**Kick-off: window cleaning robot with its own spray**

Our customer is a household appliance brand that sells through web shops. Its buyers live in flats with outer panes that they can't reach safely. It wants 50,000 robots a year and reopens the price every year with rival offers on the table. We start at 45 euros ex works, with adapter, remote and rope, and need room to go lower.

What the robot must do:

- Cling to upright glass, dry or wet, on either side of the pane, and find its own way to the frames. The edge of the wiping cloth should cross the glass at 0.15 m/s or faster.
- Stay within 160 mm across, 320 mm long and 95 mm off the glass, so that it passes window handles and closed shutters.
- Weigh no more than 1.4 kg dry, and lift off with one hand.
- Carry 50 ml of water and spray it by itself. The owner refills it without tools and can't lose the cap.
- Run from the customer's 24 V, 5 A adapter, which has a 5.5 x 2.5 mm barrel plug with a screw lock, and draw 94 W at work.
- Stay on the glass for at least 15 minutes after a power cut, and sound an alarm.
- Hang from a 4 mm safety rope, 4.5 m long. The fixing must take 200 N, the jerk of a 1 m fall.
- Obey the customer's infrared remote from inside the room, whichever side of the pane the robot is on.
- Have washable cloths that the owner changes without tools.
- Keep its own spray away from its electrics.

We assemble and test in house. Suppliers within a day's drive do castings, sheet metal, textiles, turned and milled parts, springs, plastics, rubber, powder metal, gears, foam, circuit boards, motors and printing.

The designer's answer:

Friction decides this product, so I start with weight. My first budget is 1.1 kg, but the pieces add up to about 1.23 kg. With 50 ml of water that is 1.28 kg, or 12.6 N down the pane. For microfibre I take a friction of 0.4 on dry glass and 0.24 on wet, both still to be measured.

**Two discs that take turns**

One layout is a flat pad with two rubber tracks. Within 160 x 320 mm it offers plenty of suction area. But its cloth moves only as fast as the robot travels, so wiping at 0.15 m/s means running into unseen frames at that speed. Its tracks also run on wet glass, and share the pressing force with the cloth.

I choose two round cloths. One grips while its drive swings the body round it, and the other spins and wipes. Then they swap. The cloths are 144.5 mm across on axes 145 mm apart, so they almost touch. The shell stays inside a line drawn round both, so cloth meets the frame first. The price is the corner of a pane: a round cloth stops 72 x (√2 − 1) = 30 mm short of it along the diagonal.

**Suction**

A fan for each disc would keep one disc holding when the other leaks. It would also add a second brushless motor and driver, which the price doesn't allow. One fan in the middle draws from a shared chamber, and I accept that a leak at one cloth weakens both.

A 75 mm impeller at 22,000 rpm has a tip speed of 86 m/s. Air density times that speed squared is 9.0 kPa, and with swept-back blades I count on 58 % of it, 5.2 kPa. The cloth ring seals through the cloth over a land from 51 to 67 mm radius. With the seal line near its middle, each disc presses with π x 0.059² x 5,200 = 57 N.

Air enters through the cloth, the wheel's windows and a grille in the chassis. It leaves by a double volute that blows over both drive motors, then through 24 slots in the underside. The top needs no vents.

Between chassis and turning wheel runs a soft foam ring faced with PTFE glass cloth. Squeezed from 4 to 3 mm it presses at about 15 kPa on 700 mm², or 10 N, and costs 0.04 N m, perhaps 0.1 when worn.

**Turning a disc**

A cloth can't ask for more than it takes to slip: 0.4 x 57 x 0.06 = 1.4 N m, plus the seal. I want 2.0 N m for stickier glass. A brushed 24 V can motor gives 14 mN m at 7,550 rpm and is the cheapest source of it. With 247.5:1 and 58 % efficiency, the disc gets 247.5 x 0.014 x 0.58 = 2.0 N m at 30.5 rpm.

An upright motor with spur gears would lose less. But the motor is 52 mm long over its tags. Standing on gears that end 51.5 mm above the glass, as mine do, it would reach 103.5 mm where 95 is allowed. I lay the motor flat and turn the corner with a worm. Two starts give a lead angle of 11 degrees and about 63 % efficiency; one start on the same diameter would give about 47 %.

The rest is 12:54 and 12:44 in spur gears. Material follows load and speed:

- The worm is turned brass, and its wheel is moulded acetal with a hobbed rim.
- The first pinion is phosphor bronze.
- The middle gear is sintered steel, because its 12 small teeth carry the output's 114 N.
- The output gear is moulded glass-filled nylon. Its roots see 114 / (8 x 0.8 x 0.45) = 40 MPa.

The stainless output shaft runs in a 688 and a 686 bearing, 27.7 mm apart between centres. Suction draws the body onto each wheel with about π x 0.037² x 5,200 = 22 N, and I allow 40 N. A 683 takes the worm's thrust both ways. Case and lid are glass-filled nylon with bored seats for the shaft's bearings.

There are no encoders. A gyroscope measures how far the body has really swung, which matters more than the disc's angle, and motor current shows contact with a frame.

The wheel is glass-filled PBT, on flats with one screw. The cloth stretches over an acetal ring with twelve snap tabs. The wheel carries 36 pointed lugs, so the tabs find a notch however the ring is turned.

**Water beside electrics**

A pump with spray jets needs hoses and valves, and floods the glass that I have to grip. Two ultrasonic mesh plates of 1.5 W make a fine mist. Wicks feed them, and a felt mat on the tank's floor collects the last water whichever way up the robot is.

The tank is welded polycarbonate, with a smoked cover and a tethered silicone plug. Level with the shell, the cover would leave room for only 45.5 ml. So it stands 4 mm proud, which adds 4 x 2,270 mm² = 9.1 ml and still ends below the shell's highest point. Each nozzle stands in its own well, formed by a hood of the shell and a curb of the chassis, with a drain through the floor. Against mist that still gets past, the boards get a conformal coat, with headers, switch and pressure port masked.

**Body, boards and leads**

Shell, chassis and air cover are moulded ABS. The shell needs no slide in its mould, even at the tilted socket hole, and six screws from below leave its face clean. Two finger troughs lie 109 mm apart at their deepest. The rope passes through a 6 mm eye, behind a bar 4.2 mm high in the chassis.

The main board lies round the fan motor, on posts of the air cover. One infrared receiver looks through the translucent button and another through a dark window facing the pane. A four-cell pack keeps the fan at 16,000 rpm, where pressure falls to 5.2 x (16/22)² = 2.75 kPa.

Every lead ends in a keyed plug on the main board, and none crosses a turning joint. The shell's leads have spare loops, so they can be plugged with the shell lying beside the chassis.

Assembly runs upward from the chassis: air cover, drives, fan, main board, battery. Then the shell goes on with its tank, socket and button, and last the seals, wheels and cloths. For service, a notch in the main board's edge lets a screwdriver reach the drive screw beside it, so a drive can be unscrewed with the board in place.

**Check against the brief**

- Size: to be tested with the supply lead on. The body measures 144.5 x 289.5 x 82 mm, but the socket sits in the crown 71 mm up, and the 24 mm left are too little for the adapter's straight plug. So the box holds a 0.2 m lead, with an angled plug for the robot and a socket for the adapter, both with screw locks. I allow the angled plug 16 mm, and 3 mm for its tilt: 71 + 16 + 3 = 90 mm. Whether it passes a shutter has to be tested.
- Mass: met, about 1.23 kg added up, against 1.4 kg.
- One-hand lift: to be tested. With the fan on, the hand would pull against 2 x 57 = 114 N. So a long press stops the fan, after a tone that gives the hand time to take hold, and leaves only the robot's own 12.6 N. The troughs lie 109 mm apart, but they have no undercut, so the fingers hold by friction.
- Dry upright glass: missed. One disc holds 23 N against 12.6 N in a straight line. But it must also resist the wiping disc's drag, a couple as large as its own grip, which leaves nothing for the weight, so it creeps. With the body level, the weight adds 0.91 N m, so the wiping disc must then spin the way whose drag lifts the body. A flap in the air chamber must ease the suction at the wiping disc, by an amount to be worked out, and spring open whenever the discs stop or the power fails, since both must then hold; it costs a small drive.
- Wet upright glass: missed. One disc holds 0.24 x 57 = 13.7 N, which leaves almost nothing for any couple. With the body level, its weight alone asks for 12.6 x 0.0725 = 0.91 N m, and the wet cloth gives 0.82. Light misting has to keep the gripping cloth off flooded glass. The cloth must also grip better when wet, which tests have to show; a fan that draws harder would take more than the 94 W allowed.
- Finding the frames: to be tested.
- Wiping speed: met with the body still, 0.21 m/s at the edge of the contact at full torque, where 0.15 is asked. A swing of the body takes up to 0.145 + 0.067 = 0.212 m times its rate off that at one side, so the controller must keep the swing under 0.28 rad/s.
- Water: to be tested. The tank holds about 45.5 + 9.1 = 54.6 ml. About 3.6 ml of that can stay behind, which leaves 51 ml to spray. But the roof falls toward the filler, so a robot filled lying level keeps about 3.4 ml of air and sprays only 51 − 3.4 = 47.6 ml. The owner must fill it with the tank end raised by about 12 degrees. That leaves about 0.5 ml of air, and 50.5 ml to spray.
- Refilling without tools: met, the plug lifts out of its 10 mm filler by a 14 mm tab. The cap is tethered by a 3.8 mm barb behind a 2.7 mm hole; the pull that this stands is to be tested.
- Supply: an estimated 3.9 A x 24 V = 94 W; to be tested. With both discs stalled I expect 4.7 A, within the adapter's 5 A.
- Power cut: to be tested. The pack's 9.6 Wh at 23 W gives 25 minutes, and I expect 21 after losses. Both discs then hold 14.5 N on wet glass. A buzzer gives the alarm.
- Rope: to be tested by a drop. The bar's two sections of about 25 mm² see 200 / 50 = 4 MPa in shear.
- Remote through glass, and spray kept from the electrics: to be tested.
- Cloth change: to be tested, at an expected pull of 40 N. The cloths come off their rings for washing; whether they keep their fit and grip after it needs a wash test.
- Price: not costed. Before release it has to be worked out against the 45 euros, with adapter, remote, rope, supply lead and flap. The single fan, brushed motors without encoders, moulded gears and slide-free shell serve it.

Two more compromises are mine. The worm doesn't surely lock, but at rest both cloths grip and the discs carry no torque. A short press of the button stops discs and spray but never the fan, because stopping the fan would drop the robot.

The model that follows has neither the flap nor a cloth that grips better when wet. Both hold up its release. The boards' coat and the short supply lead aren't in it yet either.

design.py (build123d, millimetres) builds the pieces and their assembly, and ends with product, the parts list, where each made piece names the folder of its shop programs. Part 1 of 3:

FILE: design.py
"""Twin-disc window cleaning robot with spray.

The pane is z = 0 and the tank end points to +y. Pieces of the body are built about the middle of the pane,
pieces of a disc or a drive about the foot of the disc's axis.
"""

import functools
import math

from build123d import *


# ---- Moulding and screws
WALL, RIB, INNER_R = 2, 1.4, 0.6
DRAFT, RIB_DRAFT = 1, 0.6
PILOT, CLEAR, BOSS = 2.3, 3.3, 6.5  # for 2.9 thread-forming screws
SMALL_PILOT, SMALL_CLEAR, SMALL_BOSS = 1.8, 2.5, 5.4  # for 2.2 thread-forming screws
HARD_PILOT, HARD_SMALL_PILOT = 2.5, 1.9  # wider in polycarbonate and filled nylon, which would crack
SHELL_BOSS, SHELL_SMALL_BOSS = 5.9, 4.6  # slimmer behind the gloss face

# ---- Skin
HALF_WIDTH = 69.7
PLAN_RADII, PLAN_TURNS = (1660, 164, 56), (2.2, 15.2, 53.2)  # tangent arcs from the waist to the tip, and the angles at which they meet
HEIGHT = 82
SEAM_Z, SHOULDER_Z, CREASE_Z = 28, 59, 67
BAND = 4.7  # width of the bevel in plan
CROWN_HALF_LENGTH = 140.4
CROWN_SAG, CROWN_DIVE = 2.6, 13.8  # fall of the spine toward the tips, its gentle and its late part
GRIP_X, GRIP_Z, GRIP_R, GRIP_HALF, GRIP_BLEND = 66.2, 73.1, 11.8, 25, 0.8
LIP_INSET, LIP_T, LIP_H, LIP_PLAY = 1.4, 1.2, 2, 0.25  # the chassis lip that locates the shell

# ---- Button and socket
BUTTON_Y, BUTTON_W, BUTTON_GAP = 75.4, 22.4, 0.4
BUTTON_RADII, BUTTON_TURNS = (60, 7.5), (3.6, 86.4)
SYMBOL_R, SYMBOL_LINE, SYMBOL_DEPTH = 3.7, 0.7, 0.2
BUTTON_WALL, BUTTON_STOP_Z, BUTTON_FLANGE, BUTTON_STEM = 1.6, 75.5, 1.4, 3.4
SWITCH_BODY_H, SWITCH_H, SWITCH_TRAVEL = 3.5, 5, 0.25  # 6 x 6 tactile switch
BUTTON_PLAY, BUTTON_SPARE = 0.1, 0.4  # before the stem meets the switch, and from the click until the legs land
BUTTON_PAD_R, BUTTON_PAD_T, BUTTON_PAD_SQUEEZE = (2, 5), 3, 0.5
SOCKET_Y, SOCKET_RIM, SOCKET_WELL, SOCKET_WELL_DEPTH = -129.3, 13.4, 10, 4.2
SOCKET_RIM_H, SOCKET_SUNK, SOCKET_PANEL = 1.4, 1, 2.2
SOCKET_NECK, SOCKET_FLATS, SOCKET_LENGTH, SOCKET_TAG_X, SOCKET_NUT = 12, 11, 14, 3, (14, 2)  # M12 x 1 socket for a 5.5 x 2.5 barrel plug

# ---- Tank and spray
TANK_Y, TANK_KNEE, TANK_KNEE_R, TANK_SPLAY, TANK_GAP = 110.4, 34, 28, 26, 0.45
TANK_WALL, TANK_RISE = 1.8, 4  # the tank's cover stands that far proud of the shell
DECK_Z = 44  # the shell's step that the tank stands on
TANK_SCREWS, TANK_BOSS_H = [(-36.5, 117.2), (36.5, 117.2)], 10
TANK_PEGS, TANK_PEG_D = [(0, 117), (0, 135)], 3
PLUG_BACK, PLUG_W, PLUG_BACK_R, PLUG_FRONT_Y, PLUG_FRONT_R, PLUG_T = 113.6, 27.2, 8, 127, 12.6, 2
TAB_W, TAB_TIP, TAB_R, RIDGE_Y, RIDGE_LENGTH = 14, 143.6, 2.5, 142.1, 10.6
DROPS = [((2, 130), 2.1, (1.8, 126.2)), ((-1.8, 128.1), 1.5, (-1.8, 125.2))]  # round end, its radius, point
FILLER, FILLER_D, FILLER_Z, STOPPER_D = (0, 129), 10, 64, 10.7
TETHER, TETHER_HOLE, TETHER_D, PLUG_FOLD_Y = (0, 117.6), 2.7, 3.1, 120.5
TETHER_BARB, TAIL_D, TAIL_LENGTH = 3.8, 2, 10  # the tail draws the barb through its hole
BREATHER, BREATHER_D, BREATHER_GROOVE = (6, 116), 0.6, 0.5  # too fine for water to run out
DIRECTOR_W, DIRECTOR_H = 0.65, 0.3  # the ridge that melts in an ultrasonic weld
NOZZLE_BEND, NOZZLE_ROLL, NOZZLE_Z, NOZZLE_WINDOW = 27, 40, 32.5, 11  # each jet leans from its outlet, down and outward
SUMP, SUMP_D, SUMP_Z = (21.3, 119.5), 12, 26
OUTLET_D, OUTLET_BORE, OUTLET_LENGTH = 11, 7.4, 12
MIST_D, MIST_T, MIST_RING_D, MIST_RING_GRIP, MIST_RING_LIP = 16, 0.8, 19, 5.7, 1.3  # 16 mm mesh plate
MIST_SEAT, MIST_SQUEEZE = 0.8, 0.3  # silicone between outlet and plate, and what the plate displaces
WICK_D, WICK_LENGTH, TIP_D, TIP_LENGTH, TIP_SQUEEZE = 8, 40, 7.5, 8.5, 0.5  # stiff fibre sticks
MAT_Y, MAT_T, MAT_R, MAT_HOLE = 127.4, 1.5, 1.5, 7.2  # the felt that feeds both wicks
MAT_CORNERS = [(32.5, -13), (32.5, -6.4), (46.5, -6.4), (29, 6.6), (0, 13)]  # one half, from the back wall round the screw's boss to the tip
MAT_HOLES = [(side * SUMP[0], SUMP[1] - MAT_Y) for side in (1, -1)]
WELL_R, WELL_HALF, CURB_Z, DRAIN_D = 7.2, 12, 32.5, 3  # the drained well that each nozzle stands in
MIST_LEAD_D, MIST_LEAD_Y, MIST_LEAD_Z = 0.9, 123.3, 34  # where a plate's leads leave the well

# ---- Discs
DISC_Y = 72.5
CLOTH_D = 144.5
CLOTH_T, HEM_R = 4, 57.5
WHEEL_R, WHEEL_BACK, WHEEL_RIBS = 53, 14.1, 12
WINDOW_R = (22, 33.5)
HUB_D, HUB_TOP, HUB_FLOOR, HUB_WELL, HUB_PLAY = 13, 23.5, 10.6, 10.5, 0.12
TABS, TAB_WIDTH, TAB_T, BARB, TAB_POINT = 12, 4.5, 1.1, 0.7, 1.7  # the ring's pointed snap tabs
LUGS, LUG_W, LUG_R, LUG_TIP_Z = 36, 4.1, 55, 10.4  # the wheel's pointed lugs, which steer the tabs into their notches
RING_PLAY, RING_BEAD = 0.25, 3
SILL_R, SILL_PLAY = 51.1, 0.4  # the ring's sill, on which the wheel's rim seals; ribs and lugs stay that clear of the ring
PIPS, PIP_R, PIP_D, PIP_H = 24, 63, 2, 0.8  # teeth that drive the cloth
SEAL_R, SEAL_FACE_T, SEAL_FOAM_T, TRACK_H = (35.5, 38.5), 0.5, 4, 0.4  # the running seal is squeezed by a quarter

# ---- Chassis and air chamber
FLOOR_Z = 18
CHAMBER_R, CHAMBER_TOP, GASKET_T, GASKET_W = 35, 28, 3, 4  # middle of the chamber wall; every foam gasket is squeezed by a third
COVER_Z, DRIVE_SEAT_Z, INLET_SEAT_Z = 30, 31.5, 32.3
PORT_R, SPOKES, SPOKE_H = 32.5, 12, 5
TOWERS, TOWER_Z, TOWER_BORE = [(s * x, y) for s in (1, -1) for x, y in ((51, 107), (59, 0), (51, -107))], 52, 6.6
COVER_SCREWS = [(s * 42.5, t * 16) for s in (1, -1) for t in (1, -1)]
VENT_X, VENT_LENGTH, VENT_W, VENT_FIRST, VENT_PITCH, VENTS = 59, 10.5, 2.2, 9, 4.5, 6
EYE, EYE_D, EYE_BAR_Z = (0, -134.5), 6, 22.2  # eye for a 4 mm safety rope
COMB_Y, COMB_Z, SUPPLY_LEAD_D = -96, 63, 1.6  # the shell's grip on the supply leads
LOOP_X = -52  # the shell's leads lie in service loops toward this flank
BUZZER_AT, BUZZER_D, BUZZER_H, SOUND_HOLE = (52, 45), 14, 7, 4
EYEPIECE, EYEPIECE_D, WINDOW_FLANGE = (-46, 0), 8, (11.6, 10)  # the underside's infrared window
BARB_AT, BARB_D, BARB_H, HOSE_BARB = (-25, 43.5), 3.2, 7, 0.2
BATTERY_AT, BATTERY, PAD_T, PAD_SQUEEZE, CRADLE_H = (41.5, -70.5), (31, 52, 21), 2, 0.6, 9

# ---- Drive: worm 2:30, then 12:54 and 12:44
FINE_MODULE, COARSE_MODULE, SHIFT, OUTPUT_SHIFT, BACKLASH = 0.6, 0.8, 0.3, 0.2, 0.07  # backlash on each wheel
WORM_WHEEL_TEETH, PINION_TEETH, MIDDLE_TEETH, OUTPUT_TEETH = 30, 12, 54, 44
WORM_MODULE, WORM_STARTS, WORM_BACKLASH = 0.8, 2, 0.12
WORM_D, WORM_LENGTH, WORM_CHAMFER, WORM_Y, WORM_Z = 9.8, 12, 0.5, 4.6, 46
MIDDLE_BEARING, WORM_WHEEL_BEARING = 46, -17  # direction from each axis to the next
WORM_PINION_Z, WORM_WHEEL_W, MIDDLE_Z, STEP_Z, OUTPUT_Z, GEAR_TOP = 36, 7, 36, 41, 43.5, 51.5
SPLINE_LENGTH, SPLINE_PRESS, MIDDLE_DISH = 5.5, 0.05, (6, 13, 1.2)  # the pinion's teeth in the worm wheel; radii and depth of the middle gear's dish
END_PLAY = 0.2  # at each end of a gear, and of the output shaft between its bearings
PIN_D, PIN_UNDER, PIN_LENGTH, PIN_Z = 3, 0.01, 23.8, 32.4  # DIN 5402 needle rollers in a gauge within f7, pressed into the case and carried by the lid
PIN_CORE, PIN_SEAT, PIN_GUIDE = 2.6, 2.97, 3.02  # as moulded, and as reamed in case and lid
BEARING_PRESS, SEAT_STOCK = 0.05, 0.4  # on the diameter of a bored seat
BUSH = (3.02, 4.5, 3)  # ISO 3547 wrapped bush as it lies in an H7 seat, where it closes to 3.00 to 3.05 for an f7 pin
PINION_BORE, PINION_CHAMFER, LEAD_IN = 3.02, 0.4, 0.3  # the bronze pinion runs 0.03 clear of its pin
SHAFT_D, SHAFT_FLATS, COLLAR_D, COLLAR_TOP, CLIP_GROOVE = 8, 6, 10, 41.5, (5, 0.8)  # groove for a DIN 6799 clip
SHAFT_TAP, SHAFT_TAP_DEPTH, SHAFT_DRILL, SHAFT_DRILL_DEPTH, SHAFT_MOUTH, SHAFT_CHAMFER = 4, 9.5, 3.3, 12, 4.6, 0.3
LOWER_BEARING, LOWER_BEARING_Z, UPPER_BEARING, UPPER_BEARING_Z = (8, 16, 5), 26, (6, 13, 5), 53.7  # 688 and 686, both sealed
WORM_BEARING, WORM_BEARING_Y, PILLAR_W, FORK_W, FORK_T = (3, 7, 3), 19.4, 10.6, 9, 1.7  # a 683 takes the worm's thrust both ways
CASE_Z, SPLIT_Z, LID_Z, NOSE_D, NOSE_Z, LID_EAR = 33.5, 42, 56, 20, 24.5, 2.5
FOOT_R, FOOT_ANGLES, FOOT_D = 27, (120, 240, 330), 8
MOTOR_Y, MOTOR_D, MOTOR_LENGTH, MOTOR_BOSS, MOTOR_SCREW_X, MOTOR_TAG_X = -5.6, 27.7, 47, 10, 8, 9  # size 395 can motor
MOTOR_SHAFT, MOTOR_SHAFT_LENGTH = 3, 28.5
MOTOR_WALL_X, MOTOR_WALL = (38, 64.5), 2.3  # its screws may enter the motor by 3 at most

# ---- Fan
FAN_Z, FAN_BASE_T, FAN_ROOF_Z = 35, 1.5, 48
VOLUTE_R, VOLUTE_SHIFT = 43, 4  # two half rounds, set off against each other
IMPELLER_D, INLET_D, SHROUD_Z, SHROUD_T, BLADE_H, BLADES, BLADE_T = 75, 27, 38, 1.2, 5.5, 9, 1.2
BLADE_LINE = [(15, 0), (25.5, -38), (35.8, -63)]  # radius and angle along a swept-back blade
IMPELLER_HUB_D, IMPELLER_HUB_Z, FAN_SHAFT, FAN_FLAT = 8, (40, 47.5), 4, 3.5
FAN_COLLAR_H, FAN_WASHER = 2, (3.2, 7, 0.5)  # the hub is clamped between the shaft's collar and an ISO 7089 washer
FAN_COVER_R, FAN_COVER_H, FAN_DRIVER_R, FAN_DRIVER_T = 17.3, 17.4, 19, 1.2
FAN_MOTOR_Z, FAN_SPIGOT, FAN_MOTOR_PCD, FAN_FLANGE = 52, 12, 22, 5
FAN_MOUNTS = [(s * x, s * y) for s in (1, -1) for x, y in ((20.5, 45.8), (-49, 28.5))]
GROMMET_HOLE, GROMMET_BORE, GROMMET_D, GROMMET_FLANGE = 8, 5, 12, 1.8
INLET_GASKET_R, INLET_GASKET_T = (17, 25), 4

# ---- Boards
BOARD_Z, BOARD_T, BOARD_BORE, SUPPLY_PIN_HOLE = 54, 1.6, 40, 1.7
BOARD_CORNERS = [(48, -41), (48, 15), (38, 15), (38, 48), (-48, 48), (-48, -15), (-38, -15), (-38, -46), (20, -46), (20, -41)]
BOARD_POSTS = [(s * x, s * y) for s in (1, -1) for x, y in ((31, 40.5), (-39, 37))]  # on the air cover, clear of the fan
SMALL_BOARD_T, BOARD_CORNER_R, BOARD_HOLE = 1.2, 2, 2.4
KEY_BOARD, KEY_BOARD_TOP, KEY_BOARD_HOLES = (44, 29.6), 66.5, [(-18, 0), (18, 0)]
KEY_BOARD_MIDDLE, RELIEF_Y, RELIEF = 3.8, 15.7, (12.4, 1.6)  # the leads are threaded through a slot
KEY_BOARD_PADS = [(2 * k - 5, 8.7) for k in range(6)]
EYE_BOARD, EYE_BOARD_Z, EYE_BOARD_HOLES = (13, 24), 25.5, [(0, 9), (-3.5, -9)]  # screw and peg; its parts face the pane
EYE_BOARD_PADS = [(2 * k + 0.5, -9) for k in range(3)]
JST = {"PH": (2, 3.9, 4.5, 6, 8), "XH": (2.5, 4.9, 5.8, 7, 9.8), "VH": (3.96, 3.9, 8.5, 10.9, 16.5)}  # pitch, length beyond the pins, width, height, height when mated
PLUGS = {  # series, ways, place on the main board, turn
    "supply": ("VH", 2, (13, -35.7), 0), "battery": ("XH", 3, (41.5, -29.5), 0), "fan": ("XH", 4, (0, 29), 0),
    "drive 1": ("PH", 2, (33.5, 19), 90), "drive 2": ("PH", 2, (-33.5, -19), -90),
    "mist 1": ("PH", 2, (-15, 43.5), 0), "mist 2": ("PH", 2, (-42.5, 43.5), 0), "buzzer": ("PH", 2, (17, 43.5), 0),
    "button": ("PH", 6, (0, 43.5), 180), "receiver": ("PH", 3, (-43.5, -8), 90),
}


def tan(degrees):
    return math.tan(math.radians(degrees))


def polar(radius, degrees, centre=(0, 0)):
    return centre[0] + radius * math.cos(math.radians(degrees)), centre[1] + radius * math.sin(math.radians(degrees))


# ---- Sizes that follow from the others
FLOOR_TOP, COVER_TOP, CASE_FLOOR = FLOOR_Z + WALL, COVER_Z + WALL, CASE_Z + WALL
WHEEL_WEB = WHEEL_BACK - WALL
TANK_FLOOR = DECK_Z + WALL
BATTERY_Z = COVER_TOP + PAD_T - PAD_SQUEEZE
BATTERY_TOP = BATTERY_Z + BATTERY[2]
PAD = (BATTERY[0] - 4, BATTERY[1] - 14, 3)
DRIVE_GASKET_R = (NOSE_D / 2 + 0.8, NOSE_D / 2 + 0.8 + GASKET_W)
RING_INNER, RING_FLANGE_TOP, RING_COLLAR_TOP, RING_HOOK_Z = WHEEL_R + RING_PLAY, CLOTH_T + 1.8, LUG_TIP_Z - SILL_PLAY, WHEEL_BACK + 0.05
BUTTON_STROKE = BUTTON_PLAY + SWITCH_TRAVEL
SUPPLY_X = [PLUGS["supply"][2][0] + side * JST["VH"][0] / 2 for side in (-1, 1)]
SHROUD_NECK_Z = FAN_Z + 0.3
NOZZLE_SPLAY = math.degrees(math.atan(tan(NOZZLE_BEND) * math.sin(math.radians(NOZZLE_ROLL))))
BLADE_Z = SHROUD_Z + SHROUD_T
SEAL_Z = WHEEL_BACK + TRACK_H
LEAD_ANGLE = math.degrees(math.asin(WORM_STARTS * WORM_MODULE / (WORM_D - 2 * WORM_MODULE)))
WORM_PITCH = math.pi * WORM_MODULE / math.cos(math.radians(LEAD_ANGLE))
WORM_LEAD = WORM_STARTS * WORM_PITCH
WORM_WHEEL_R = WORM_WHEEL_TEETH * WORM_PITCH / (2 * math.pi)
WORM_WHEEL_LEAD = 2 * math.pi * WORM_WHEEL_R / tan(LEAD_ANGLE)
WORM_WHEEL_Z = (WORM_Z - WORM_WHEEL_W / 2, WORM_Z + WORM_WHEEL_W / 2)
MIDDLE_AT = polar(COARSE_MODULE * ((PINION_TEETH + OUTPUT_TEETH) / 2 + SHIFT + OUTPUT_SHIFT), MIDDLE_BEARING)
WORM_WHEEL_AT = polar(FINE_MODULE * (PINION_TEETH + MIDDLE_TEETH) / 2, WORM_WHEEL_BEARING, MIDDLE_AT)
WORM_X = WORM_WHEEL_AT[0] + WORM_WHEEL_R + WORM_D / 2 - WORM_MODULE
PINION_D, PINION_TOP = FINE_MODULE * (PINION_TEETH + 2 + 2 * SHIFT), WORM_WHEEL_Z[0] + SPLINE_LENGTH
CASE_ROUNDS = [(0, 0, 19.1), (24, -7.8, -4.5), (61, -2.2, 1.1), (55.6, 23.4, 1.5), (*MIDDLE_AT, 17.2)]  # the gear room
LID_SCREWS = [(polar(23.9, a), a) for a in (142, 218, 300)] + [((42.4, 32.8), 77)]  # place, and the way each ear points
TOWER_WEBS = [((x, y), math.degrees(math.atan2(y / 5, x))) for x, y in TOWERS if y]  # the way from each corner tower to the wall
FEET = [polar(FOOT_R, a) for a in FOOT_ANGLES]
FAN_BOSSES = [(polar(s * (VOLUTE_R + 4), a, (-s * VOLUTE_SHIFT, 0)), a + 90 - 90 * s) for s in (1, -1) for a in (42, 125)]
FAN_MOTOR_SCREWS = [polar(FAN_MOTOR_PCD / 2, 120 * k + 30) for k in range(3)]
DRIVES = [Location((0, DISC_Y, 0)), Location((0, -DISC_Y, 0), 180)]
DRIVE_SCREWS = [(s * x, s * (y + DISC_Y)) for s in (1, -1) for x, y in FEET]
SOCKET_TILT = math.degrees(math.atan(sum(n * fall * abs(SOCKET_Y) ** (n - 1) / CROWN_HALF_LENGTH**n for n, fall in ((2, CROWN_SAG), (6, CROWN_DIVE)))))


# ---- Outlines and features
def oval(half_width, radii, turns, inset=0):
    """An outline of tangent arcs, symmetric both ways; its last arc is centred on the y axis."""
    centres, radii = [(half_width - radii[0], 0)], list(radii)
    for k, turn in enumerate(turns):
        if k + 1 == len(radii):
            radii.append(radii[k] + centres[k][0] / math.cos(math.radians(turn)))
        centres.append(polar(radii[k] - radii[k + 1], turn, centres[k]))
    spans = [(-turns[0], turns[0]), *zip(turns, turns[1:]), (turns[-1], 180 - turns[-1])]
    arcs = [[polar(r - inset, a, c) for a in (a0, (a0 + a1) / 2, a1)] for c, r, (a0, a1) in zip(centres, radii, spans)]
    arcs += [[(-x, y) for x, y in arc[::-1]] for arc in arcs[-2:0:-1]]
    arcs += [[(-x, -y) for x, y in arc] for arc in arcs]
    return Face(Wire([Edge.make_three_point_arc(*arc) for arc in arcs]))


def belt(rounds, grow=0):
    """The outline that runs anticlockwise about rounds (x, y, r); a negative r is a hollow corner."""
    rounds = [(x, y, r + grow) for x, y, r in rounds]
    pairs = list(zip(rounds, rounds[1:] + rounds[:1]))
    normals = [math.degrees(math.atan2(b[1] - a[1], b[0] - a[0]) - math.acos((a[2] - b[2]) / math.dist(a[:2], b[:2]))) for a, b in pairs]
    edges = []
    for k, (a, b) in enumerate(pairs):
        sweep_angle = (normals[k] - normals[k - 1]) % 360 - 360 * (a[2] < 0)
        edges.append(Edge.make_three_point_arc(*[polar(a[2], normals[k - 1] + part * sweep_angle, a) for part in (0, 0.5, 1)]))
        edges.append(Edge.make_line(polar(a[2], normals[k], a), polar(b[2], normals[k], b)))
    return Face(Wire(edges))


def slot(a, b, width):
    return belt([(*a, width / 2), (*b, width / 2)])


def oblong(at, width, length, radius=0, turn=0):
    with BuildSketch() as outline:
        with Locations(Location(at, turn)):
            if radius:
                RectangleRounded(width, length, radius)
            else:
                Rectangle(width, length)
    return outline.sketch


def half_section(*points):
    """A profile of (radius, z) points to revolve about z."""
    return Plane.XZ * Face(Wire.make_polygon(points))


def sideways(outline, x0, x1):
    """An outline of (y, z) points, drawn along x."""
    return Solid.extrude(Plane.YZ.offset(x0) * outline, (x1 - x0, 0, 0))


def prism(outline, z0, z1, draft=RIB_DRAFT):
    """The outline drawn from z0 to z1, up or down, narrowing by the draft as it goes."""
    face = outline.faces()[0]
    face = face if face.normal_at().Z > 0 else -face
    rise = Vector(0, 0, abs(z1 - z0))
    solid = Solid.extrude_taper(face, rise, draft) if draft else Solid.extrude(face, rise)
    return (solid if z1 > z0 else solid.mirror(Plane.XY)).translate((0, 0, z0))


def post(at, d, z0, z1, draft=RIB_DRAFT):
    """A round of diameter d at z0 that narrows by the draft toward z1."""
    base, high = Plane((*at, z0), x_dir=(1, 0, 0), z_dir=(0, 0, z1 - z0)), abs(z1 - z0)
    return Solid.make_cone(d / 2, d / 2 - high * tan(draft), high, base) if draft else Solid.make_cylinder(d / 2, high, base)


def bore(at, d, z0, z1, lead_in=0, draft=0):
    """A hole from its mouth at z0 to z1."""
    hole = post(at, d, z0, z1, draft)
    return hole + post(at, d + 2 * lead_in, z0, z0 + math.copysign(lead_in + (0.1 if draft else 0), z1 - z0), 45) if lead_in else hole


def pilot(at, d, z0, z1):
    """The drafted hole in which a screw forms its thread."""
    return bore(at, d, z0, z1, 0.15 * d, RIB_DRAFT)


def fence(outline, inner, outer, z0, z1):
    """A drafted wall between outline(inner) and outline(outer), from its root at z0."""
    return prism(outline(outer), z0, z1) - prism(outline(inner + abs(z1 - z0) * tan(RIB_DRAFT)), z1, z0)


def disc(radius, at=(0, 0)):
    return Pos(*at) * Face(Wire.make_circle(radius))


def flatted(d, across):
    with BuildSketch() as outline:
        Circle(d / 2)
        Rectangle(d + 1, across, mode=Mode.INTERSECT)
    return outline.sketch


def toothed(module, teeth, shift=0, backlash=BACKLASH):
    """An involute wheel of 20 degrees with rounded roots and a tooth on +x."""
    pitch = module * teeth / 2
    base, root, tip = pitch * math.cos(math.radians(20)), pitch + (shift - 1.25) * module, pitch + (shift + 1) * module
    involute = lambda r: math.degrees(math.sqrt((r / base) ** 2 - 1) - math.acos(base / r))
    half = math.degrees((module * (math.pi / 2 + 2 * shift * tan(20)) - backlash) / (2 * pitch)) + involute(pitch)
    low = max(base, root + 0.25 * module)
    flank = [(r, half - involute(r)) for r in (low + (tip - low) * (k / 4) ** 1.5 for k in range(5))]
    step, edges = 360 / teeth, []
    for a in (k * step for k in range(teeth)):
        rising, falling = [polar(r, a - w) for r, w in flank], [polar(r, a + w) for r, w in flank[::-1]]
        edges += [Edge.make_spline([Vector(p) for p in rising]), Edge.make_three_point_arc(rising[-1], polar(tip, a), falling[0]),
                  Edge.make_spline([Vector(p) for p in falling]), Edge.make_three_point_arc(falling[-1], polar(root, a + step / 2), polar(low, a + step - flank[0][1]))]
    return Face(Wire(edges))


# ---- Skin
def plan(inset=0):
    return oval(HALF_WIDTH, PLAN_RADII, PLAN_TURNS, inset)


def crown_z(x, y):
    t = y / CROWN_HALF_LENGTH
    return HEIGHT - (HEIGHT - CREASE_Z) * (x / (HALF_WIDTH - BAND)) ** 2 - CROWN_SAG * t**2 - CROWN_DIVE * t**6


@functools.cache
def above_crown(depth=0):
    """All that lies above the crown, or above a surface that far under it."""
    wide, long = 1.15, 1.08
    crosswise = [(HEIGHT - CREASE_Z + 0.11 * depth) * wide**2 * (-1) ** i for i in range(3)]
    along = [CROWN_SAG * long**2 * ((6 - 2 * j) ** 2 - 6) / 30 + (CROWN_DIVE + 0.16 * depth) * long**6 * (-1) ** j for j in range(7)]
    poles = [[((i - 1) * wide * (HALF_WIDTH - BAND), (j / 3 - 1) * long * CROWN_HALF_LENGTH, HEIGHT - depth - a - b) for j, b in enumerate(along)] for i, a in enumerate(crosswise)]
    return Solid.extrude(Face.make_bezier_surface(poles), (0, 0, HEIGHT))


@functools.cache
def skin(depth=0, foot=SEAM_Z):
    """The outer body of shell and tank, or the body that far inside it: drafted wall, bevel band and crown."""
    lean = (BAND - (SHOULDER_Z - SEAM_Z) * tan(DRAFT)) / (CREASE_Z - SHOULDER_Z)
    knee = SHOULDER_Z - depth * math.tan(math.atan(lean) / 2)
    inset = depth + (knee - SEAM_Z) * tan(DRAFT)
    rows = [(foot, depth + (foot - SEAM_Z) * tan(DRAFT)), (knee, inset), (HEIGHT + 2, inset + (HEIGHT + 2 - knee) * lean)]
    with BuildPart() as body:
        loft([Pos(0, 0, z) * plan(by) for z, by in rows], ruled=True)
        add(above_crown(depth), mode=Mode.SUBTRACT)
    return body.part


def tank_zone(grow=0):
    """The plan of all that lies beyond the tank's back line."""
    knee = (TANK_KNEE, TANK_Y + TANK_KNEE_R)
    far = polar(40, TANK_SPLAY, polar(TANK_KNEE_R - 10, TANK_SPLAY - 90, knee))
    return belt([(*knee, TANK_KNEE_R), (*far, 10), (0, 170, 10), (-far[0], far[1], 10), (-knee[0], knee[1], TANK_KNEE_R)], grow)


def grip(side, grow=0):
    """The round-ended trough for the fingers."""
    with BuildPart() as trough:
        with BuildSketch(Plane.YZ):
            SlotCenterToCenter(2 * GRIP_HALF, 2 * (GRIP_R + grow))
            split(bisect_by=Plane.XZ, keep=Keep.BOTTOM)
        revolve(axis=Axis.Y)
    return Pos(side * GRIP_X, 0, GRIP_Z) * trough.part


def button_outline(grow=0):
    return Pos(0, BUTTON_Y) * oval(BUTTON_W / 2, BUTTON_RADII, BUTTON_TURNS, -grow)


def plug_outline(grow=0):
    back, front = (PLUG_W / 2 - PLUG_BACK_R, PLUG_BACK + PLUG_BACK_R), (PLUG_W / 2 - PLUG_FRONT_R, PLUG_FRONT_Y)
    with BuildSketch() as outline:
        add(belt([(*back, PLUG_BACK_R), (*front, PLUG_FRONT_R), (-front[0], front[1], PLUG_FRONT_R), (-back[0], back[1], PLUG_BACK_R)], grow))
        with Locations((0, (TAB_TIP + PLUG_FRONT_Y) / 2)):
            RectangleRounded(TAB_W + 2 * grow, TAB_TIP - PLUG_FRONT_Y + 2 * grow, TAB_R + grow)
    return outline.sketch


def chamber(radius):
    return slot((0, -DISC_Y), (0, DISC_Y), 2 * radius)


def sump_place(side):
    return Pos(side * SUMP[0], SUMP[1])


def nozzle_place(side):
    """At the end of an outlet, with z along it and y the way that its jet leans."""
    return sump_place(side) * Location((0, OUTLET_LENGTH, NOZZLE_Z), (-90, 0, -side * NOZZLE_ROLL))


def jet_place(side):
    """On the pane under a mist plate, with y toward its jet."""
    return sump_place(side) * Location((0, OUTLET_LENGTH, 0), -side * NOZZLE_SPLAY)


def nozzle_window(side, way):
    """The half of a nozzle's window that lies above (1) or below (-1) the seam."""
    with BuildPart() as window:
        with BuildSketch(Plane.XZ.offset(-3)):
            add(belt([(0, SEAM_Z - 0.3 * way, NOZZLE_WINDOW / 2), (0, SEAM_Z - 6 * way, NOZZLE_WINDOW / 2 + 0.3)]))
        extrude(amount=60, dir=(0, 1, 0))
    return jet_place(side) * window.part


def deck_opening(side):
    """Lets the sump pass with its nozzle ring on"""
    ears = [((jet_place(side) * Pos(x, 0.2)).position, 5.2) for x in (5.4, -5.4)]
    return prism(belt([(side * SUMP[0], SUMP[1], SUMP_D / 2 + 0.6), *[(at.X, at.Y, r) for at, r in ears]]), DECK_Z - WALL - 1, DECK_Z + 1, 0)


def well(side):
    """The plan of the room round a sump and its nozzle, which runs out through the wall; as a function of its growth"""
    corners = [((jet_place(side) * Pos(way * (WELL_HALF - r), y)).position, r) for way, y, r in ((1, 0, 5.8), (1, 14, 4), (-1, 14, 4), (-1, 0, 5.8))]
    return lambda grow: belt([(side * SUMP[0], SUMP[1], WELL_R), *[(at.X, at.Y, r) for at, r in corners]], grow)


SOCKET_PLACE = Location((0, SOCKET_Y, crown_z(0, SOCKET_Y)), (SOCKET_TILT, 0, 0)) * Pos(0, 0, -SOCKET_SUNK)
MIST_LEAN = Rot(-NOZZLE_BEND, 0, 0)
KEY_BOARD_PLACE = Pos(0, BUTTON_Y, KEY_BOARD_TOP - SMALL_BOARD_T)
EYE_BOARD_PLACE = Location((*EYEPIECE, EYE_BOARD_Z + SMALL_BOARD_T), (0, 180, 0))
KEY_BOARD_SCREWS = [(x, BUTTON_Y + y) for x, y in KEY_BOARD_HOLES]
EYE_BOARD_SCREW, EYE_BOARD_PEG = [(EYEPIECE[0] - x, EYEPIECE[1] + y) for x, y in EYE_BOARD_HOLES]


def socket_seat():
    """The tilted hole with its flats, and a seat for the rim that flares so that it draws upward."""
    return SOCKET_PLACE * (prism(Rot(0, 0, 90) * flatted(SOCKET_NECK + 0.2, SOCKET_FLATS + 0.2), -SOCKET_PANEL, 0.5, 0) + post((0, 0), SOCKET_RIM + 0.1, 0, 3, -SOCKET_TILT - DRAFT))


# ---- Body
def shell_room(wall):
    with BuildPart() as room:
        add(skin(wall, SEAM_Z - 1))
        add([prism(tank_zone(wall), HEIGHT, DECK_Z - wall), grip(1, wall), grip(-1, wall)], mode=Mode.SUBTRACT)
    return room.part


def make_shell():
    with BuildPart() as inside:
        for at in TOWERS:
            add(post(at, SHELL_BOSS, TOWER_Z, HEIGHT, -RIB_DRAFT))
            add(pilot(at, PILOT, TOWER_Z, GRIP_Z - GRIP_R - 0.2 if at[1] == 0 else crown_z(*at) - WALL - 0.3), mode=Mode.SUBTRACT)
        for at in KEY_BOARD_SCREWS:
            add(post(at, SHELL_SMALL_BOSS, KEY_BOARD_TOP, HEIGHT, -RIB_DRAFT))
            add(pilot(at, SMALL_PILOT, KEY_BOARD_TOP, crown_z(*at) - WALL), mode=Mode.SUBTRACT)
        add(prism(button_outline(BUTTON_GAP + RIB + 0.1), HEIGHT, BUTTON_STOP_Z))  # collar that guides the button
        for dx in (-7, 7):  # ribs that hold the battery down
            add(prism(oblong((BATTERY_AT[0] + dx, BATTERY_AT[1] - 4), 1.5, 34), HEIGHT, BATTERY_TOP + PAD_T - PAD_SQUEEZE))
        add([jet_place(side) * prism(oblong((0, 9.4), 1.3, 8), DECK_Z, NOZZLE_Z + 5) for side in (1, -1)])  # keepers: a nozzle ring can't creep off its outlet
        for side in (1, -1):  # a hood parts each nozzle from the electrics, and grips its leads in a notch
            notch = prism(oblong((side * SUMP[0] / 2, MIST_LEAD_Y), 8, 2 * MIST_LEAD_D + 0.15), SEAM_Z, MIST_LEAD_Z + MIST_LEAD_D)
            add(fence(well(side), 0, RIB, DECK_Z - 1, SEAM_Z + LIP_H) - notch)
        add([post(at, TANK_PEG_D + 2 * RIB + 0.2, DECK_Z - 1, DECK_Z - WALL - RIB - 0.2) for at in TANK_PEGS])  # caps that make the peg holes blind
        add(prism(oblong((sum(SUPPLY_X) / 2, COMB_Y), 10, 1.5), HEIGHT, COMB_Z - 2.5))
        add([prism(oblong((x, COMB_Y), SUPPLY_LEAD_D + 0.05, 3), COMB_Z - 2.5, COMB_Z + 2) for x in SUPPLY_X], mode=Mode.SUBTRACT)
        add(post((0, SOCKET_Y + 1), 20, HEIGHT, CREASE_Z - 6, DRAFT) & (SOCKET_PLACE * post((0, 0), 40, -SOCKET_PANEL, 5, 0)))  # flat for the socket's nut
    with BuildPart() as shell:
        add(skin())
        add([grip(1), grip(-1)], mode=Mode.SUBTRACT)
        troughs = [f for f in shell.faces() if f.geom_type in (GeomType.CYLINDER, GeomType.SPHERE)]
        rims = [e for f in troughs for e in f.edges()]
        fillet([e for e in rims if rims.count(e) == 1], GRIP_BLEND)
        add(prism(tank_zone(), HEIGHT, DECK_Z), mode=Mode.SUBTRACT)
        add(shell_room(WALL) - inside.part, mode=Mode.SUBTRACT)
        add(prism(plan(LIP_INSET - LIP_PLAY - 0.02), SEAM_Z - 1, SEAM_Z + LIP_H + 0.3, DRAFT), mode=Mode.SUBTRACT)
        add(prism(button_outline(BUTTON_GAP + 0.08), HEIGHT + 1, BUTTON_STOP_Z - 1), mode=Mode.SUBTRACT)
        add(socket_seat(), mode=Mode.SUBTRACT)
        for side in (1, -1):
            add([deck_opening(side), nozzle_window(side, 1)], mode=Mode.SUBTRACT)
        add([bore(at, CLEAR, DECK_Z, DECK_Z - WALL) for at in TANK_SCREWS], mode=Mode.SUBTRACT)
        add([bore(at, TANK_PEG_D + 0.2, DECK_Z, DECK_Z - WALL - 0.2, 0.4) for at in TANK_PEGS], mode=Mode.SUBTRACT)
    return shell.part


def make_button():
    """Translucent, so that the lamps and the infrared receiver work through it."""
    pad_top = KEY_BOARD_TOP + SWITCH_BODY_H + BUTTON_PAD_T - BUTTON_PAD_SQUEEZE
    with BuildSketch() as symbol:
        with Locations((0, BUTTON_Y)):
            Circle(SYMBOL_R + SYMBOL_LINE / 2)
            Circle(SYMBOL_R - SYMBOL_LINE / 2, mode=Mode.SUBTRACT)
            Rectangle(SYMBOL_R, 2 * SYMBOL_R, align=(Align.CENTER, Align.MIN), mode=Mode.SUBTRACT)
            Rectangle(SYMBOL_LINE, SYMBOL_R + 1, align=(Align.CENTER, Align.MIN))
    with BuildPart() as button:
        add(prism(button_outline(0.05), BUTTON_STOP_Z, HEIGHT))
        add(above_crown(), mode=Mode.SUBTRACT)
        fillet(button.faces().sort_by(Axis.Z)[-1].edges(), 0.4)
        add(prism(button_outline(BUTTON_FLANGE), BUTTON_STOP_Z - RIB, BUTTON_STOP_Z))
        add(prism(button_outline(-BUTTON_WALL), BUTTON_STOP_Z - RIB, HEIGHT) - above_crown(BUTTON_WALL), mode=Mode.SUBTRACT)
        # stem, a cross that bears on the pad, and two legs that take a hard push off the switch
        add(post((0, BUTTON_Y), BUTTON_STEM - 0.6, KEY_BOARD_TOP + SWITCH_H + BUTTON_PLAY, crown_z(0, BUTTON_Y) - 1, -DRAFT))
        add([prism(oblong((0, BUTTON_Y), 7, 1.1, turn=a), crown_z(0, BUTTON_Y) - 1, pad_top) for a in (45, 135)])
        add([prism(oblong((side * (BUTTON_W / 2 - 0.3), BUTTON_Y), RIB, 5), BUTTON_STOP_Z - RIB, KEY_BOARD_TOP + BUTTON_STROKE + BUTTON_SPARE) for side in (1, -1)])
        add([prism(line, CREASE_Z, HEIGHT + 1, 0) & above_crown(SYMBOL_DEPTH) for line in symbol.faces()], mode=Mode.SUBTRACT)
    return button.part


def make_button_pad():
    """Lies on the switch and holds the button up against its collar"""
    return flat_ring(*BUTTON_PAD_R, BUTTON_PAD_T)


def rope_way(margin):
    return slot(EYE, (EYE[0], EYE[1] - 20), EYE_D + margin)


def rope_notch():
    return prism(rope_way(3), SEAM_Z + LIP_H, EYE_BAR_Z, DRAFT)


def make_chassis():
    """The black pan that carries everything"""
    with BuildPart() as room:
        add(prism(plan(LIP_INSET + LIP_T), SEAM_Z + LIP_H, FLOOR_TOP, DRAFT))
        fillet(room.faces().sort_by(Axis.Z)[0].edges(), 1.2)
    with BuildPart() as grille:
        add(post((0, 0), NOSE_D + 2 * WALL, FLOOR_Z, CHAMBER_TOP))
        with PolarLocations((NOSE_D / 2 + CHAMBER_R) / 2, SPOKES):
            add(prism(oblong((0, 0), CHAMBER_R - NOSE_D / 2 - 1, RIB + 0.2), FLOOR_Z, FLOOR_Z + SPOKE_H))
        add(bore((0, 0), NOSE_D + 0.25, CHAMBER_TOP, CHAMBER_TOP - 0.4, 0.4) + post((0, 0), NOSE_D + 0.3, CHAMBER_TOP, FLOOR_Z), mode=Mode.SUBTRACT)
        add([post(at, BOSS + 0.3, FLOOR_Z, COVER_Z) for at in FEET])
        add([pilot(at, PILOT, COVER_Z, FLOOR_TOP) for at in FEET], mode=Mode.SUBTRACT)
    with BuildPart() as chassis:
        add(prism(plan(0.1), SEAM_Z, FLOOR_Z, 2 * DRAFT))
        fillet(chassis.faces().sort_by(Axis.Z)[0].edges(), 3.2)
        add(prism(plan(LIP_INSET), SEAM_Z, SEAM_Z + LIP_H, DRAFT))
        add(room.part, mode=Mode.SUBTRACT)
        # air chamber, with a grille over each wheel and a groove for each seal
        add([place * bore((0, 0), 2 * PORT_R, FLOOR_TOP, FLOOR_Z) for place in DRIVES], mode=Mode.SUBTRACT)
        add([fence(chamber, CHAMBER_R - WALL / 2, CHAMBER_R + WALL / 2, FLOOR_TOP, CHAMBER_TOP), *[place * grille.part for place in DRIVES],
             *[place * fence(disc, r, r + RIB, FLOOR_Z, FLOOR_Z - 1.5) for place in DRIVES for r in (SEAL_R[0] - 0.3 - RIB, SEAL_R[1] + 0.3)]])
        # bosses for the air cover, towers for the shell, a rest under the battery, a curb round each nozzle's hood, seats for receiver and buzzer
        add([*[post(at, BOSS + 0.3, FLOOR_TOP, COVER_Z) for at in COVER_SCREWS],
             *[prism(oblong((math.copysign(CHAMBER_R + 2.8, x), y), 5, RIB), FLOOR_TOP, CHAMBER_TOP - 3) for x, y in COVER_SCREWS],
             *[post(at, TOWER_BORE + 3.4, TOWER_Z, FLOOR_TOP, -DRAFT) for at in TOWERS],
             *[prism(oblong(polar(TOWER_BORE - 1, way, at), 2, 4, turn=way), FLOOR_TOP, SEAM_Z + LIP_H - 0.5) for at, way in TOWER_WEBS],
             prism(oblong((BATTERY_AT[0] + 10, BATTERY_AT[1]), RIB, 36), FLOOR_TOP, COVER_Z),
             *[fence(well(side), RIB + 0.1, 2 * RIB + 0.1, FLOOR_TOP, CURB_Z) & prism(plan(WALL + LIP_PLAY), FLOOR_TOP, CURB_Z, DRAFT) for side in (1, -1)],
             post(EYE_BOARD_SCREW, SMALL_BOSS, FLOOR_TOP, EYE_BOARD_Z), post(EYE_BOARD_PEG, 3.4, FLOOR_TOP, EYE_BOARD_Z), post(EYE_BOARD_PEG, BOARD_HOLE - 0.2, EYE_BOARD_Z, EYE_BOARD_Z + 2),
             fence(lambda r: disc(r, BUZZER_AT), BUZZER_D / 2 + 0.15, BUZZER_D / 2 + 0.15 + RIB, FLOOR_TOP, FLOOR_TOP + 3),
             prism(rope_way(7), FLOOR_TOP - 0.5, SEAM_Z + LIP_H - 0.5) & prism(plan(LIP_INSET + 0.5), FLOOR_TOP - 0.5, HEIGHT, 0)])
        add([*[pilot(at, PILOT, COVER_Z, FLOOR_TOP) for at in COVER_SCREWS],
             *[post(at, TOWER_BORE, TOWER_Z - WALL, FLOOR_Z, -DRAFT) + bore(at, CLEAR, TOWER_Z, TOWER_Z - WALL) for at in TOWERS],
             pilot(EYE_BOARD_SCREW, SMALL_PILOT, EYE_BOARD_Z, FLOOR_TOP - 0.5), bore(EYEPIECE, EYEPIECE_D, FLOOR_TOP, FLOOR_Z, 0.3),
             bore(BUZZER_AT, SOUND_HOLE, FLOOR_TOP, FLOOR_Z), *[bore((side * SUMP[0], SUMP[1] - WELL_R + 0.2), DRAIN_D, FLOOR_TOP, FLOOR_Z) for side in (1, -1)]], mode=Mode.SUBTRACT)
        # exhaust slots and nozzle windows; the rope goes in over a thick bar and down through its eye
        vent = prism(oblong((0, 0), VENT_LENGTH, VENT_W, 1), FLOOR_TOP, FLOOR_Z, 2)
        add([*[Pos(s * VENT_X, t * (VENT_FIRST + k * VENT_PITCH)) * vent for s in (1, -1) for t in (1, -1) for k in range(VENTS)], *[nozzle_window(side, -1) for side in (1, -1)],
             rope_notch() + post(EYE, EYE_D, FLOOR_Z, EYE_BAR_Z, -2 * DRAFT)], mode=Mode.SUBTRACT)
    return chassis.part


def cradle(grow):
    return oblong(BATTERY_AT, BATTERY[0] + 2 * grow, BATTERY[1] + 2 * grow, 1 + grow)


def make_air_cover():
    """Closes the chamber and carries fan, main board and battery; each drive screw clamps its hole shut on a blind boss"""
    edge = CHAMBER_R + GASKET_W / 2 + 0.2
    with BuildPart() as cover:
        with BuildSketch(Plane.XY.offset(COVER_Z)):
            add([chamber(edge + RIB + 0.1), cradle(0.6 + RIB)])
            add([slot(at, (at[0] / 2, at[1]), BOSS + 2.5) for at in COVER_SCREWS])
            add([slot(at, (at[0] / 2, at[1]), GROMMET_D) for at in FAN_MOUNTS if abs(at[0]) > CHAMBER_R])
            add([slot(at, (at[0] / 2, at[1]), BOSS + 2.5) for at in BOARD_POSTS if abs(at[0]) > CHAMBER_R])
        extrude(amount=WALL)
        add([fence(chamber, r, r + RIB, COVER_Z, COVER_Z - GASKET_T - 0.5) for r in (edge, 2 * CHAMBER_R - edge - RIB)])
        add(fence(cradle, 0.5, 0.5 + RIB, COVER_TOP, COVER_TOP + CRADLE_H))
        add(fence(disc, INLET_GASKET_R[1] + 0.5, INLET_GASKET_R[1] + 0.5 + RIB, COVER_TOP, COVER_TOP + 1.5))
        add(post((0, 0), 2 * INLET_GASKET_R[1] + 2, COVER_TOP, INLET_SEAT_Z, 0))
        add([place * post((0, 0), 2 * DRIVE_GASKET_R[1] + 1, COVER_TOP, DRIVE_SEAT_Z, 0) for place in DRIVES], mode=Mode.SUBTRACT)
        for at in FAN_MOUNTS:
            top = FAN_Z + FAN_BASE_T + GROMMET_FLANGE - 0.3
            add([post(at, GROMMET_D - 2, COVER_TOP, FAN_Z - GROMMET_FLANGE), post(at, GROMMET_BORE, COVER_TOP, top)])
            add(pilot(at, SMALL_PILOT, top, COVER_Z + 1), mode=Mode.SUBTRACT)
        add([post(at, BOSS - 0.3, BOARD_Z, COVER_TOP, -RIB_DRAFT) for at in BOARD_POSTS])
        for at in BOARD_POSTS:  # cored from both ends, with an airtight floor between
            add([pilot(at, PILOT, BOARD_Z, BOARD_Z - 10.5), post(at, 3.5, COVER_Z, BOARD_Z - 12), prism(oblong(at, 4, 5), COVER_Z - GASKET_T - 1, COVER_Z)], mode=Mode.SUBTRACT)
        add([post(BARB_AT, BARB_D + 0.1, COVER_TOP, COVER_TOP + BARB_H - 2), post(BARB_AT, BARB_D + 2 * HOSE_BARB, COVER_TOP + BARB_H - 2, COVER_TOP + BARB_H, 12)])
        add(bore(BARB_AT, 1.1, COVER_TOP + BARB_H, COVER_Z), mode=Mode.SUBTRACT)
        add(bore((0, 0), 2 * INLET_GASKET_R[0] - 2, COVER_Z, INLET_SEAT_Z, 0.8), mode=Mode.SUBTRACT)
        add([place * bore((0, 0), NOSE_D + 0.6, DRIVE_SEAT_Z, COVER_Z, 0.5) for place in DRIVES], mode=Mode.SUBTRACT)
        add([bore(at, CLEAR, COVER_TOP, COVER_Z) for at in COVER_SCREWS + DRIVE_SCREWS], mode=Mode.SUBTRACT)
    return cover.part


def flat_ring(inner, outer, thickness):
    with BuildPart() as ring:
        with BuildSketch():
            Circle(outer)
            Circle(inner, mode=Mode.SUBTRACT)
        extrude(amount=thickness)
    return ring.part


def make_chamber_gasket():
    with BuildPart() as gasket:
        with BuildSketch():
            add(chamber(CHAMBER_R + GASKET_W / 2))
            add(chamber(CHAMBER_R - GASKET_W / 2), mode=Mode.SUBTRACT)
        extrude(amount=GASKET_T)
    return gasket.part


def make_drive_gasket():
    return flat_ring(*DRIVE_GASKET_R, GASKET_T)


def make_inlet_gasket():
    return flat_ring(*INLET_GASKET_R, INLET_GASKET_T)


def make_seal_foam():
    return flat_ring(*SEAL_R, SEAL_FOAM_T)


def make_seal_face():
    return flat_ring(*SEAL_R, SEAL_FACE_T)


def make_battery_pad():
    with BuildPart() as pad:
        with BuildSketch():
            RectangleRounded(*PAD)
        extrude(amount=PAD_T)
    return pad.part


def make_receiver_window():
    """Dark to the eye, clear to infrared; its two legs bear on the receiver board"""
    with BuildPart() as window:
        add(prism(oblong((0, 0), *WINDOW_FLANGE, 1.5), FLOOR_TOP, FLOOR_TOP + RIB))
        add(post((0, 0), EYEPIECE_D - 0.25, FLOOR_TOP, FLOOR_Z, 2))
        add(post((0, 0), EYEPIECE_D - 2.8, FLOOR_TOP + RIB, FLOOR_Z + RIB, 2), mode=Mode.SUBTRACT)
        add([prism(oblong((side * 5, 0), 1.3, 5), FLOOR_TOP + RIB, EYE_BOARD_Z) for side in (1, -1)])
    return window.part


# ---- Tank
def tank_block(inset, z0, z1, slope=0):
    """The tank's plan, that far inside its faces, from z0 to z1."""
    return prism(plan(inset + (z0 - SEAM_Z) * tan(DRAFT)), z0, z1, slope + DRAFT) & prism(tank_zone(-TANK_GAP - inset), z0, z1, slope + RIB_DRAFT)


def tank_room(wall):
    with BuildPart() as room:
        add(skin(wall))
        add(prism(tank_zone(-TANK_GAP - wall), DECK_Z - TANK_RISE, HEIGHT), mode=Mode.INTERSECT)
        add(prism(plug_outline(0.3 + wall), TANK_FLOOR, HEIGHT, 0) & above_crown(PLUG_T + wall), mode=Mode.SUBTRACT)
        add(post(FILLER, FILLER_D + 2 * wall, FILLER_Z, HEIGHT, -DRAFT), mode=Mode.SUBTRACT)
    return room.part


def make_tank_top():
    """Drawn with its crown level with the shell's; it and its plug are placed higher by the tank's rise"""
    with BuildPart() as top:
        add(skin())
        add(prism(tank_zone(-TANK_GAP), TANK_FLOOR - TANK_RISE, HEIGHT), mode=Mode.INTERSECT)
        add(tank_room(TANK_WALL), mode=Mode.SUBTRACT)
        add(prism(plug_outline(0.25), TANK_FLOOR, HEIGHT, 0) & above_crown(PLUG_T), mode=Mode.SUBTRACT)
        add([post(FILLER, FILLER_D, FILLER_Z, HEIGHT, -RIB_DRAFT), bore(TETHER, TETHER_HOLE, HEIGHT, CREASE_Z)], mode=Mode.SUBTRACT)
        add(post(TETHER, TETHER_HOLE - 0.2, crown_z(*TETHER) - PLUG_T - 0.8, crown_z(*TETHER), -25), mode=Mode.SUBTRACT)  # lead-in for the barb
        # air leaves while the tank is filled, and enters as it sprays, by a pinhole and a groove under the flap
        mouth = crown_z(*BREATHER) - PLUG_T - BREATHER_GROOVE + 0.1
        add(prism(slot(BREATHER, (BREATHER[0], PLUG_BACK + 0.7), 1.6), CREASE_Z, HEIGHT, 0) & above_crown(PLUG_T + BREATHER_GROOVE), mode=Mode.SUBTRACT)
        add(post(BREATHER, BREATHER_D, mouth, mouth - TANK_WALL - 0.5, -15), mode=Mode.SUBTRACT)
    return top.part


def sump_room(side):
    return sump_place(side) * bore((0, 0), WICK_D - 0.1, TANK_FLOOR, SUMP_Z + TANK_WALL, 0.6, RIB_DRAFT)


def beyond_mist_plate(behind=0):
    return MIST_LEAN * post((0, 0), 2 * MIST_RING_D, -behind, MIST_RING_D, 0)

def make_tank_base():
    """Floor with a tongue and a ridge for the weld, and two sumps with the nozzles' outlets"""
    ridge_top = TANK_FLOOR + DIRECTOR_H
    with BuildPart() as base:
        add(tank_block(0, DECK_Z, TANK_FLOOR))
        add(tank_block(TANK_WALL + 0.2, TANK_FLOOR, TANK_FLOOR + 2) - tank_block(TANK_WALL + 1.5, TANK_FLOOR + 2, TANK_FLOOR))
        add(tank_block((TANK_WALL - DIRECTOR_W) / 2, TANK_FLOOR, ridge_top, 35) - tank_block(TANK_WALL / 2 + 0.12, ridge_top, TANK_FLOOR, 35))
        for side in (1, -1):
            outlet = post((0, 0), OUTLET_D, -OUTLET_LENGTH, OUTLET_D / 2) - beyond_mist_plate(MIST_SEAT)
            add([sump_place(side) * post((0, 0), SUMP_D, DECK_Z, SUMP_Z, DRAFT), nozzle_place(side) * outlet])
            add([sump_room(side), nozzle_place(side) * post((0, 0), OUTLET_BORE, OUTLET_D / 2, -OUTLET_LENGTH)], mode=Mode.SUBTRACT)
        for at in TANK_SCREWS:
            add(post(at, BOSS, TANK_FLOOR, DECK_Z + TANK_BOSS_H))
            add(pilot(at, HARD_PILOT, DECK_Z, DECK_Z + TANK_BOSS_H - 1.6), mode=Mode.SUBTRACT)
        add([post(at, TANK_PEG_D, DECK_Z, DECK_Z - WALL, 3) for at in TANK_PEGS])
    return base.part


def make_wick_mat():
    """Lies on the tank's floor inside the tongue and is pushed over both wicks; whichever way up the robot is, it feeds them from the lowest water"""
    with BuildPart() as mat:
        with BuildSketch() as outline:
            Polygon(*MAT_CORNERS, *[(-x, y) for x, y in MAT_CORNERS[-2::-1]], align=None)
            fillet(outline.vertices(), MAT_R)
            with Locations(*MAT_HOLES):
                Circle(MAT_HOLE / 2, mode=Mode.SUBTRACT)
        extrude(amount=MAT_T)
    return mat.part


def make_filler_plug():
    under = crown_z(*TETHER) - PLUG_T - TANK_WALL - 0.9
    with BuildPart() as plug:
        add(prism(plug_outline(), FILLER_Z - 4, HEIGHT, 0))
        add(above_crown(PLUG_T), mode=Mode.INTERSECT)
        add(above_crown(), mode=Mode.SUBTRACT)
        ridge = prism(slot((0.6 - RIDGE_LENGTH / 2, RIDGE_Y), (RIDGE_LENGTH / 2 - 0.6, RIDGE_Y), 1.2), FILLER_Z - 4, HEIGHT, 0)
        add((ridge & above_crown(1)) - above_crown(-0.6))
        add([prism(belt([(*end, r), (*point, 0.3)]), FILLER_Z, HEIGHT, 0) & above_crown(SYMBOL_DEPTH) for end, r, point in DROPS], mode=Mode.SUBTRACT)
        # hollow stopper with a bead that springs out under the neck, and the barbed stud that tethers the plug, pulled in by its tail before the tank is welded
        r, hollow, tip = STOPPER_D / 2, STOPPER_D / 2 - WALL, FILLER_Z - 2.4
        stopper = Solid.revolve(half_section((hollow, tip), (r - 0.8, tip), (r + 0.35, tip + 1.5), (r + 0.35, tip + 1.9), (r, FILLER_Z), (r, HEIGHT), (hollow, HEIGHT)), 360, Axis.Z)
        add(Pos(*FILLER) * stopper - above_crown(1))
        add([post(TETHER, TETHER_D, under, HEIGHT, 0) - above_crown(1), post(TETHER, TETHER_BARB, under, under - 3.5, 15), post(TETHER, TAIL_D, under - 3, under - TAIL_LENGTH, DRAFT)])
    return plug.part


def make_nozzle_ring():
    """Stretched over the outlet; squeezes the mist plate's rim in a groove before the outlet's slanted end"""
    outer, front, grip_d = MIST_RING_D / 2, MIST_T + MIST_RING_LIP, OUTLET_D - 0.8
    groove_r, lip = MIST_D / 2 - MIST_SQUEEZE, MIST_T - MIST_SQUEEZE
    with BuildPart() as head:
        revolve(half_section((0, -1.3), (outer - 0.6, -1.3), (outer, 0), (outer, front - 0.5), (outer - 0.5, front), (MIST_D / 2 - 1.1, front), (MIST_D / 2 - 1.5, lip),
                             (groove_r, lip), (groove_r, 0), (0, 0)), Axis.Z)
        add(prism(oblong((0, outer), 2.2, outer), lip, front, 0), mode=Mode.SUBTRACT)  # notch for the plate's leads
    with BuildPart() as ring:
        add(post((0, 0), grip_d + 3.4, -MIST_RING_GRIP, outer, -DRAFT) - beyond_mist_plate())
        add(MIST_LEAN * head.part)
        add(bore((0, 0), grip_d, -MIST_RING_GRIP, outer, 0.5) - beyond_mist_plate(MIST_SEAT), mode=Mode.SUBTRACT)
        add(bore((0, 0), WICK_D + 0.4, -MIST_RING_GRIP, outer) - beyond_mist_plate(), mode=Mode.SUBTRACT)
    return ring.part


# ---- Discs
def pointed(width, root, shoulder, tip):
    """The outline of a lug or tab: drafted from its root to its shoulders, and ending in a rounded point."""
    half, foot, nose = width / 2, width / 2 + abs(shoulder - root) * tan(RIB_DRAFT), math.copysign(0.13, root - tip)
    corners = [(0.35, tip + nose), (half, shoulder), (foot, root), (-foot, root), (-half, shoulder), (-0.35, tip + nose)]
    return Face(Wire([*Wire.make_polygon(corners, close=False).edges(), Edge.make_three_point_arc(corners[-1], (0, tip), corners[0])]))


def make_wheel():
    """Open, ribbed wheel; the seal runs on a polished track on its back, and suction presses its rim airtight on the ring's sill"""
    with BuildPart() as wheel:
        add([flat_ring(WINDOW_R[1] + RIB / 2, WHEEL_R, WALL).translate((0, 0, WHEEL_WEB)), post((0, 0), 2 * WINDOW_R[0], WHEEL_WEB, WHEEL_BACK, 0)])
        add([fence(disc, WHEEL_R - 1.8, WHEEL_R, WHEEL_WEB, CLOTH_T), fence(disc, WINDOW_R[1], WINDOW_R[1] + RIB, WHEEL_BACK, WHEEL_WEB - 2)])
        add([post((0, 0), HUB_WELL + 2 * WALL, WHEEL_WEB, CLOTH_T + 0.4), post((0, 0), HUB_D, WHEEL_BACK, HUB_TOP)])
        with PolarLocations((WHEEL_R + HUB_WELL / 2) / 2, WHEEL_RIBS, 15):
            add(prism(oblong((0, 0), WHEEL_R - HUB_WELL / 2 - 1.5, RIB + 0.1), WHEEL_BACK, CLOTH_T))
        add(flat_ring(SEAL_R[0] - 0.5, SEAL_R[1] + 0.5, TRACK_H).translate((0, 0, WHEEL_BACK)))
        # rebate for the sill, with a lead-in round the rim
        rib_end, seat = SILL_R - SILL_PLAY, RING_FLANGE_TOP
        revolve(half_section((rib_end - 0.05, CLOTH_T), (WHEEL_R, CLOTH_T), (WHEEL_R, seat + 0.6), (WHEEL_R - 0.6, seat), (rib_end, seat)), Axis.Z, mode=Mode.SUBTRACT)
        # however the ring is turned, its tabs slide off the lugs' points into the notches between them
        with PolarLocations(0, LUGS, 180 / LUGS):
            add(sideways(pointed(LUG_W, WHEEL_BACK, WHEEL_WEB, LUG_TIP_Z), WHEEL_R - 1, LUG_R))
        add([post((0, 0), HUB_WELL, CLOTH_T, HUB_FLOOR - WALL, DRAFT), bore((0, 0), SHAFT_TAP + 0.4, HUB_FLOOR - WALL, HUB_FLOOR)], mode=Mode.SUBTRACT)
        flats = prism(oblong((0, 0), HUB_D, SHAFT_FLATS + HUB_PLAY), HUB_TOP, HUB_FLOOR, 0)  # without draft, so that they bear over their whole length
        add(post((0, 0), SHAFT_D + HUB_PLAY, HUB_FLOOR, HUB_TOP, -RIB_DRAFT) & flats, mode=Mode.SUBTRACT)
        add(prism(flatted(SHAFT_D + 1.2, SHAFT_FLATS + 1.2), HUB_TOP, HUB_TOP - 0.6, 45), mode=Mode.SUBTRACT)
    return wheel.part


def ring_bore(z):
    """A point on the ring's drafted bore, which runs on up its tabs."""
    return RING_INNER + (z - WHEEL_BACK) * tan(RIB_DRAFT), z
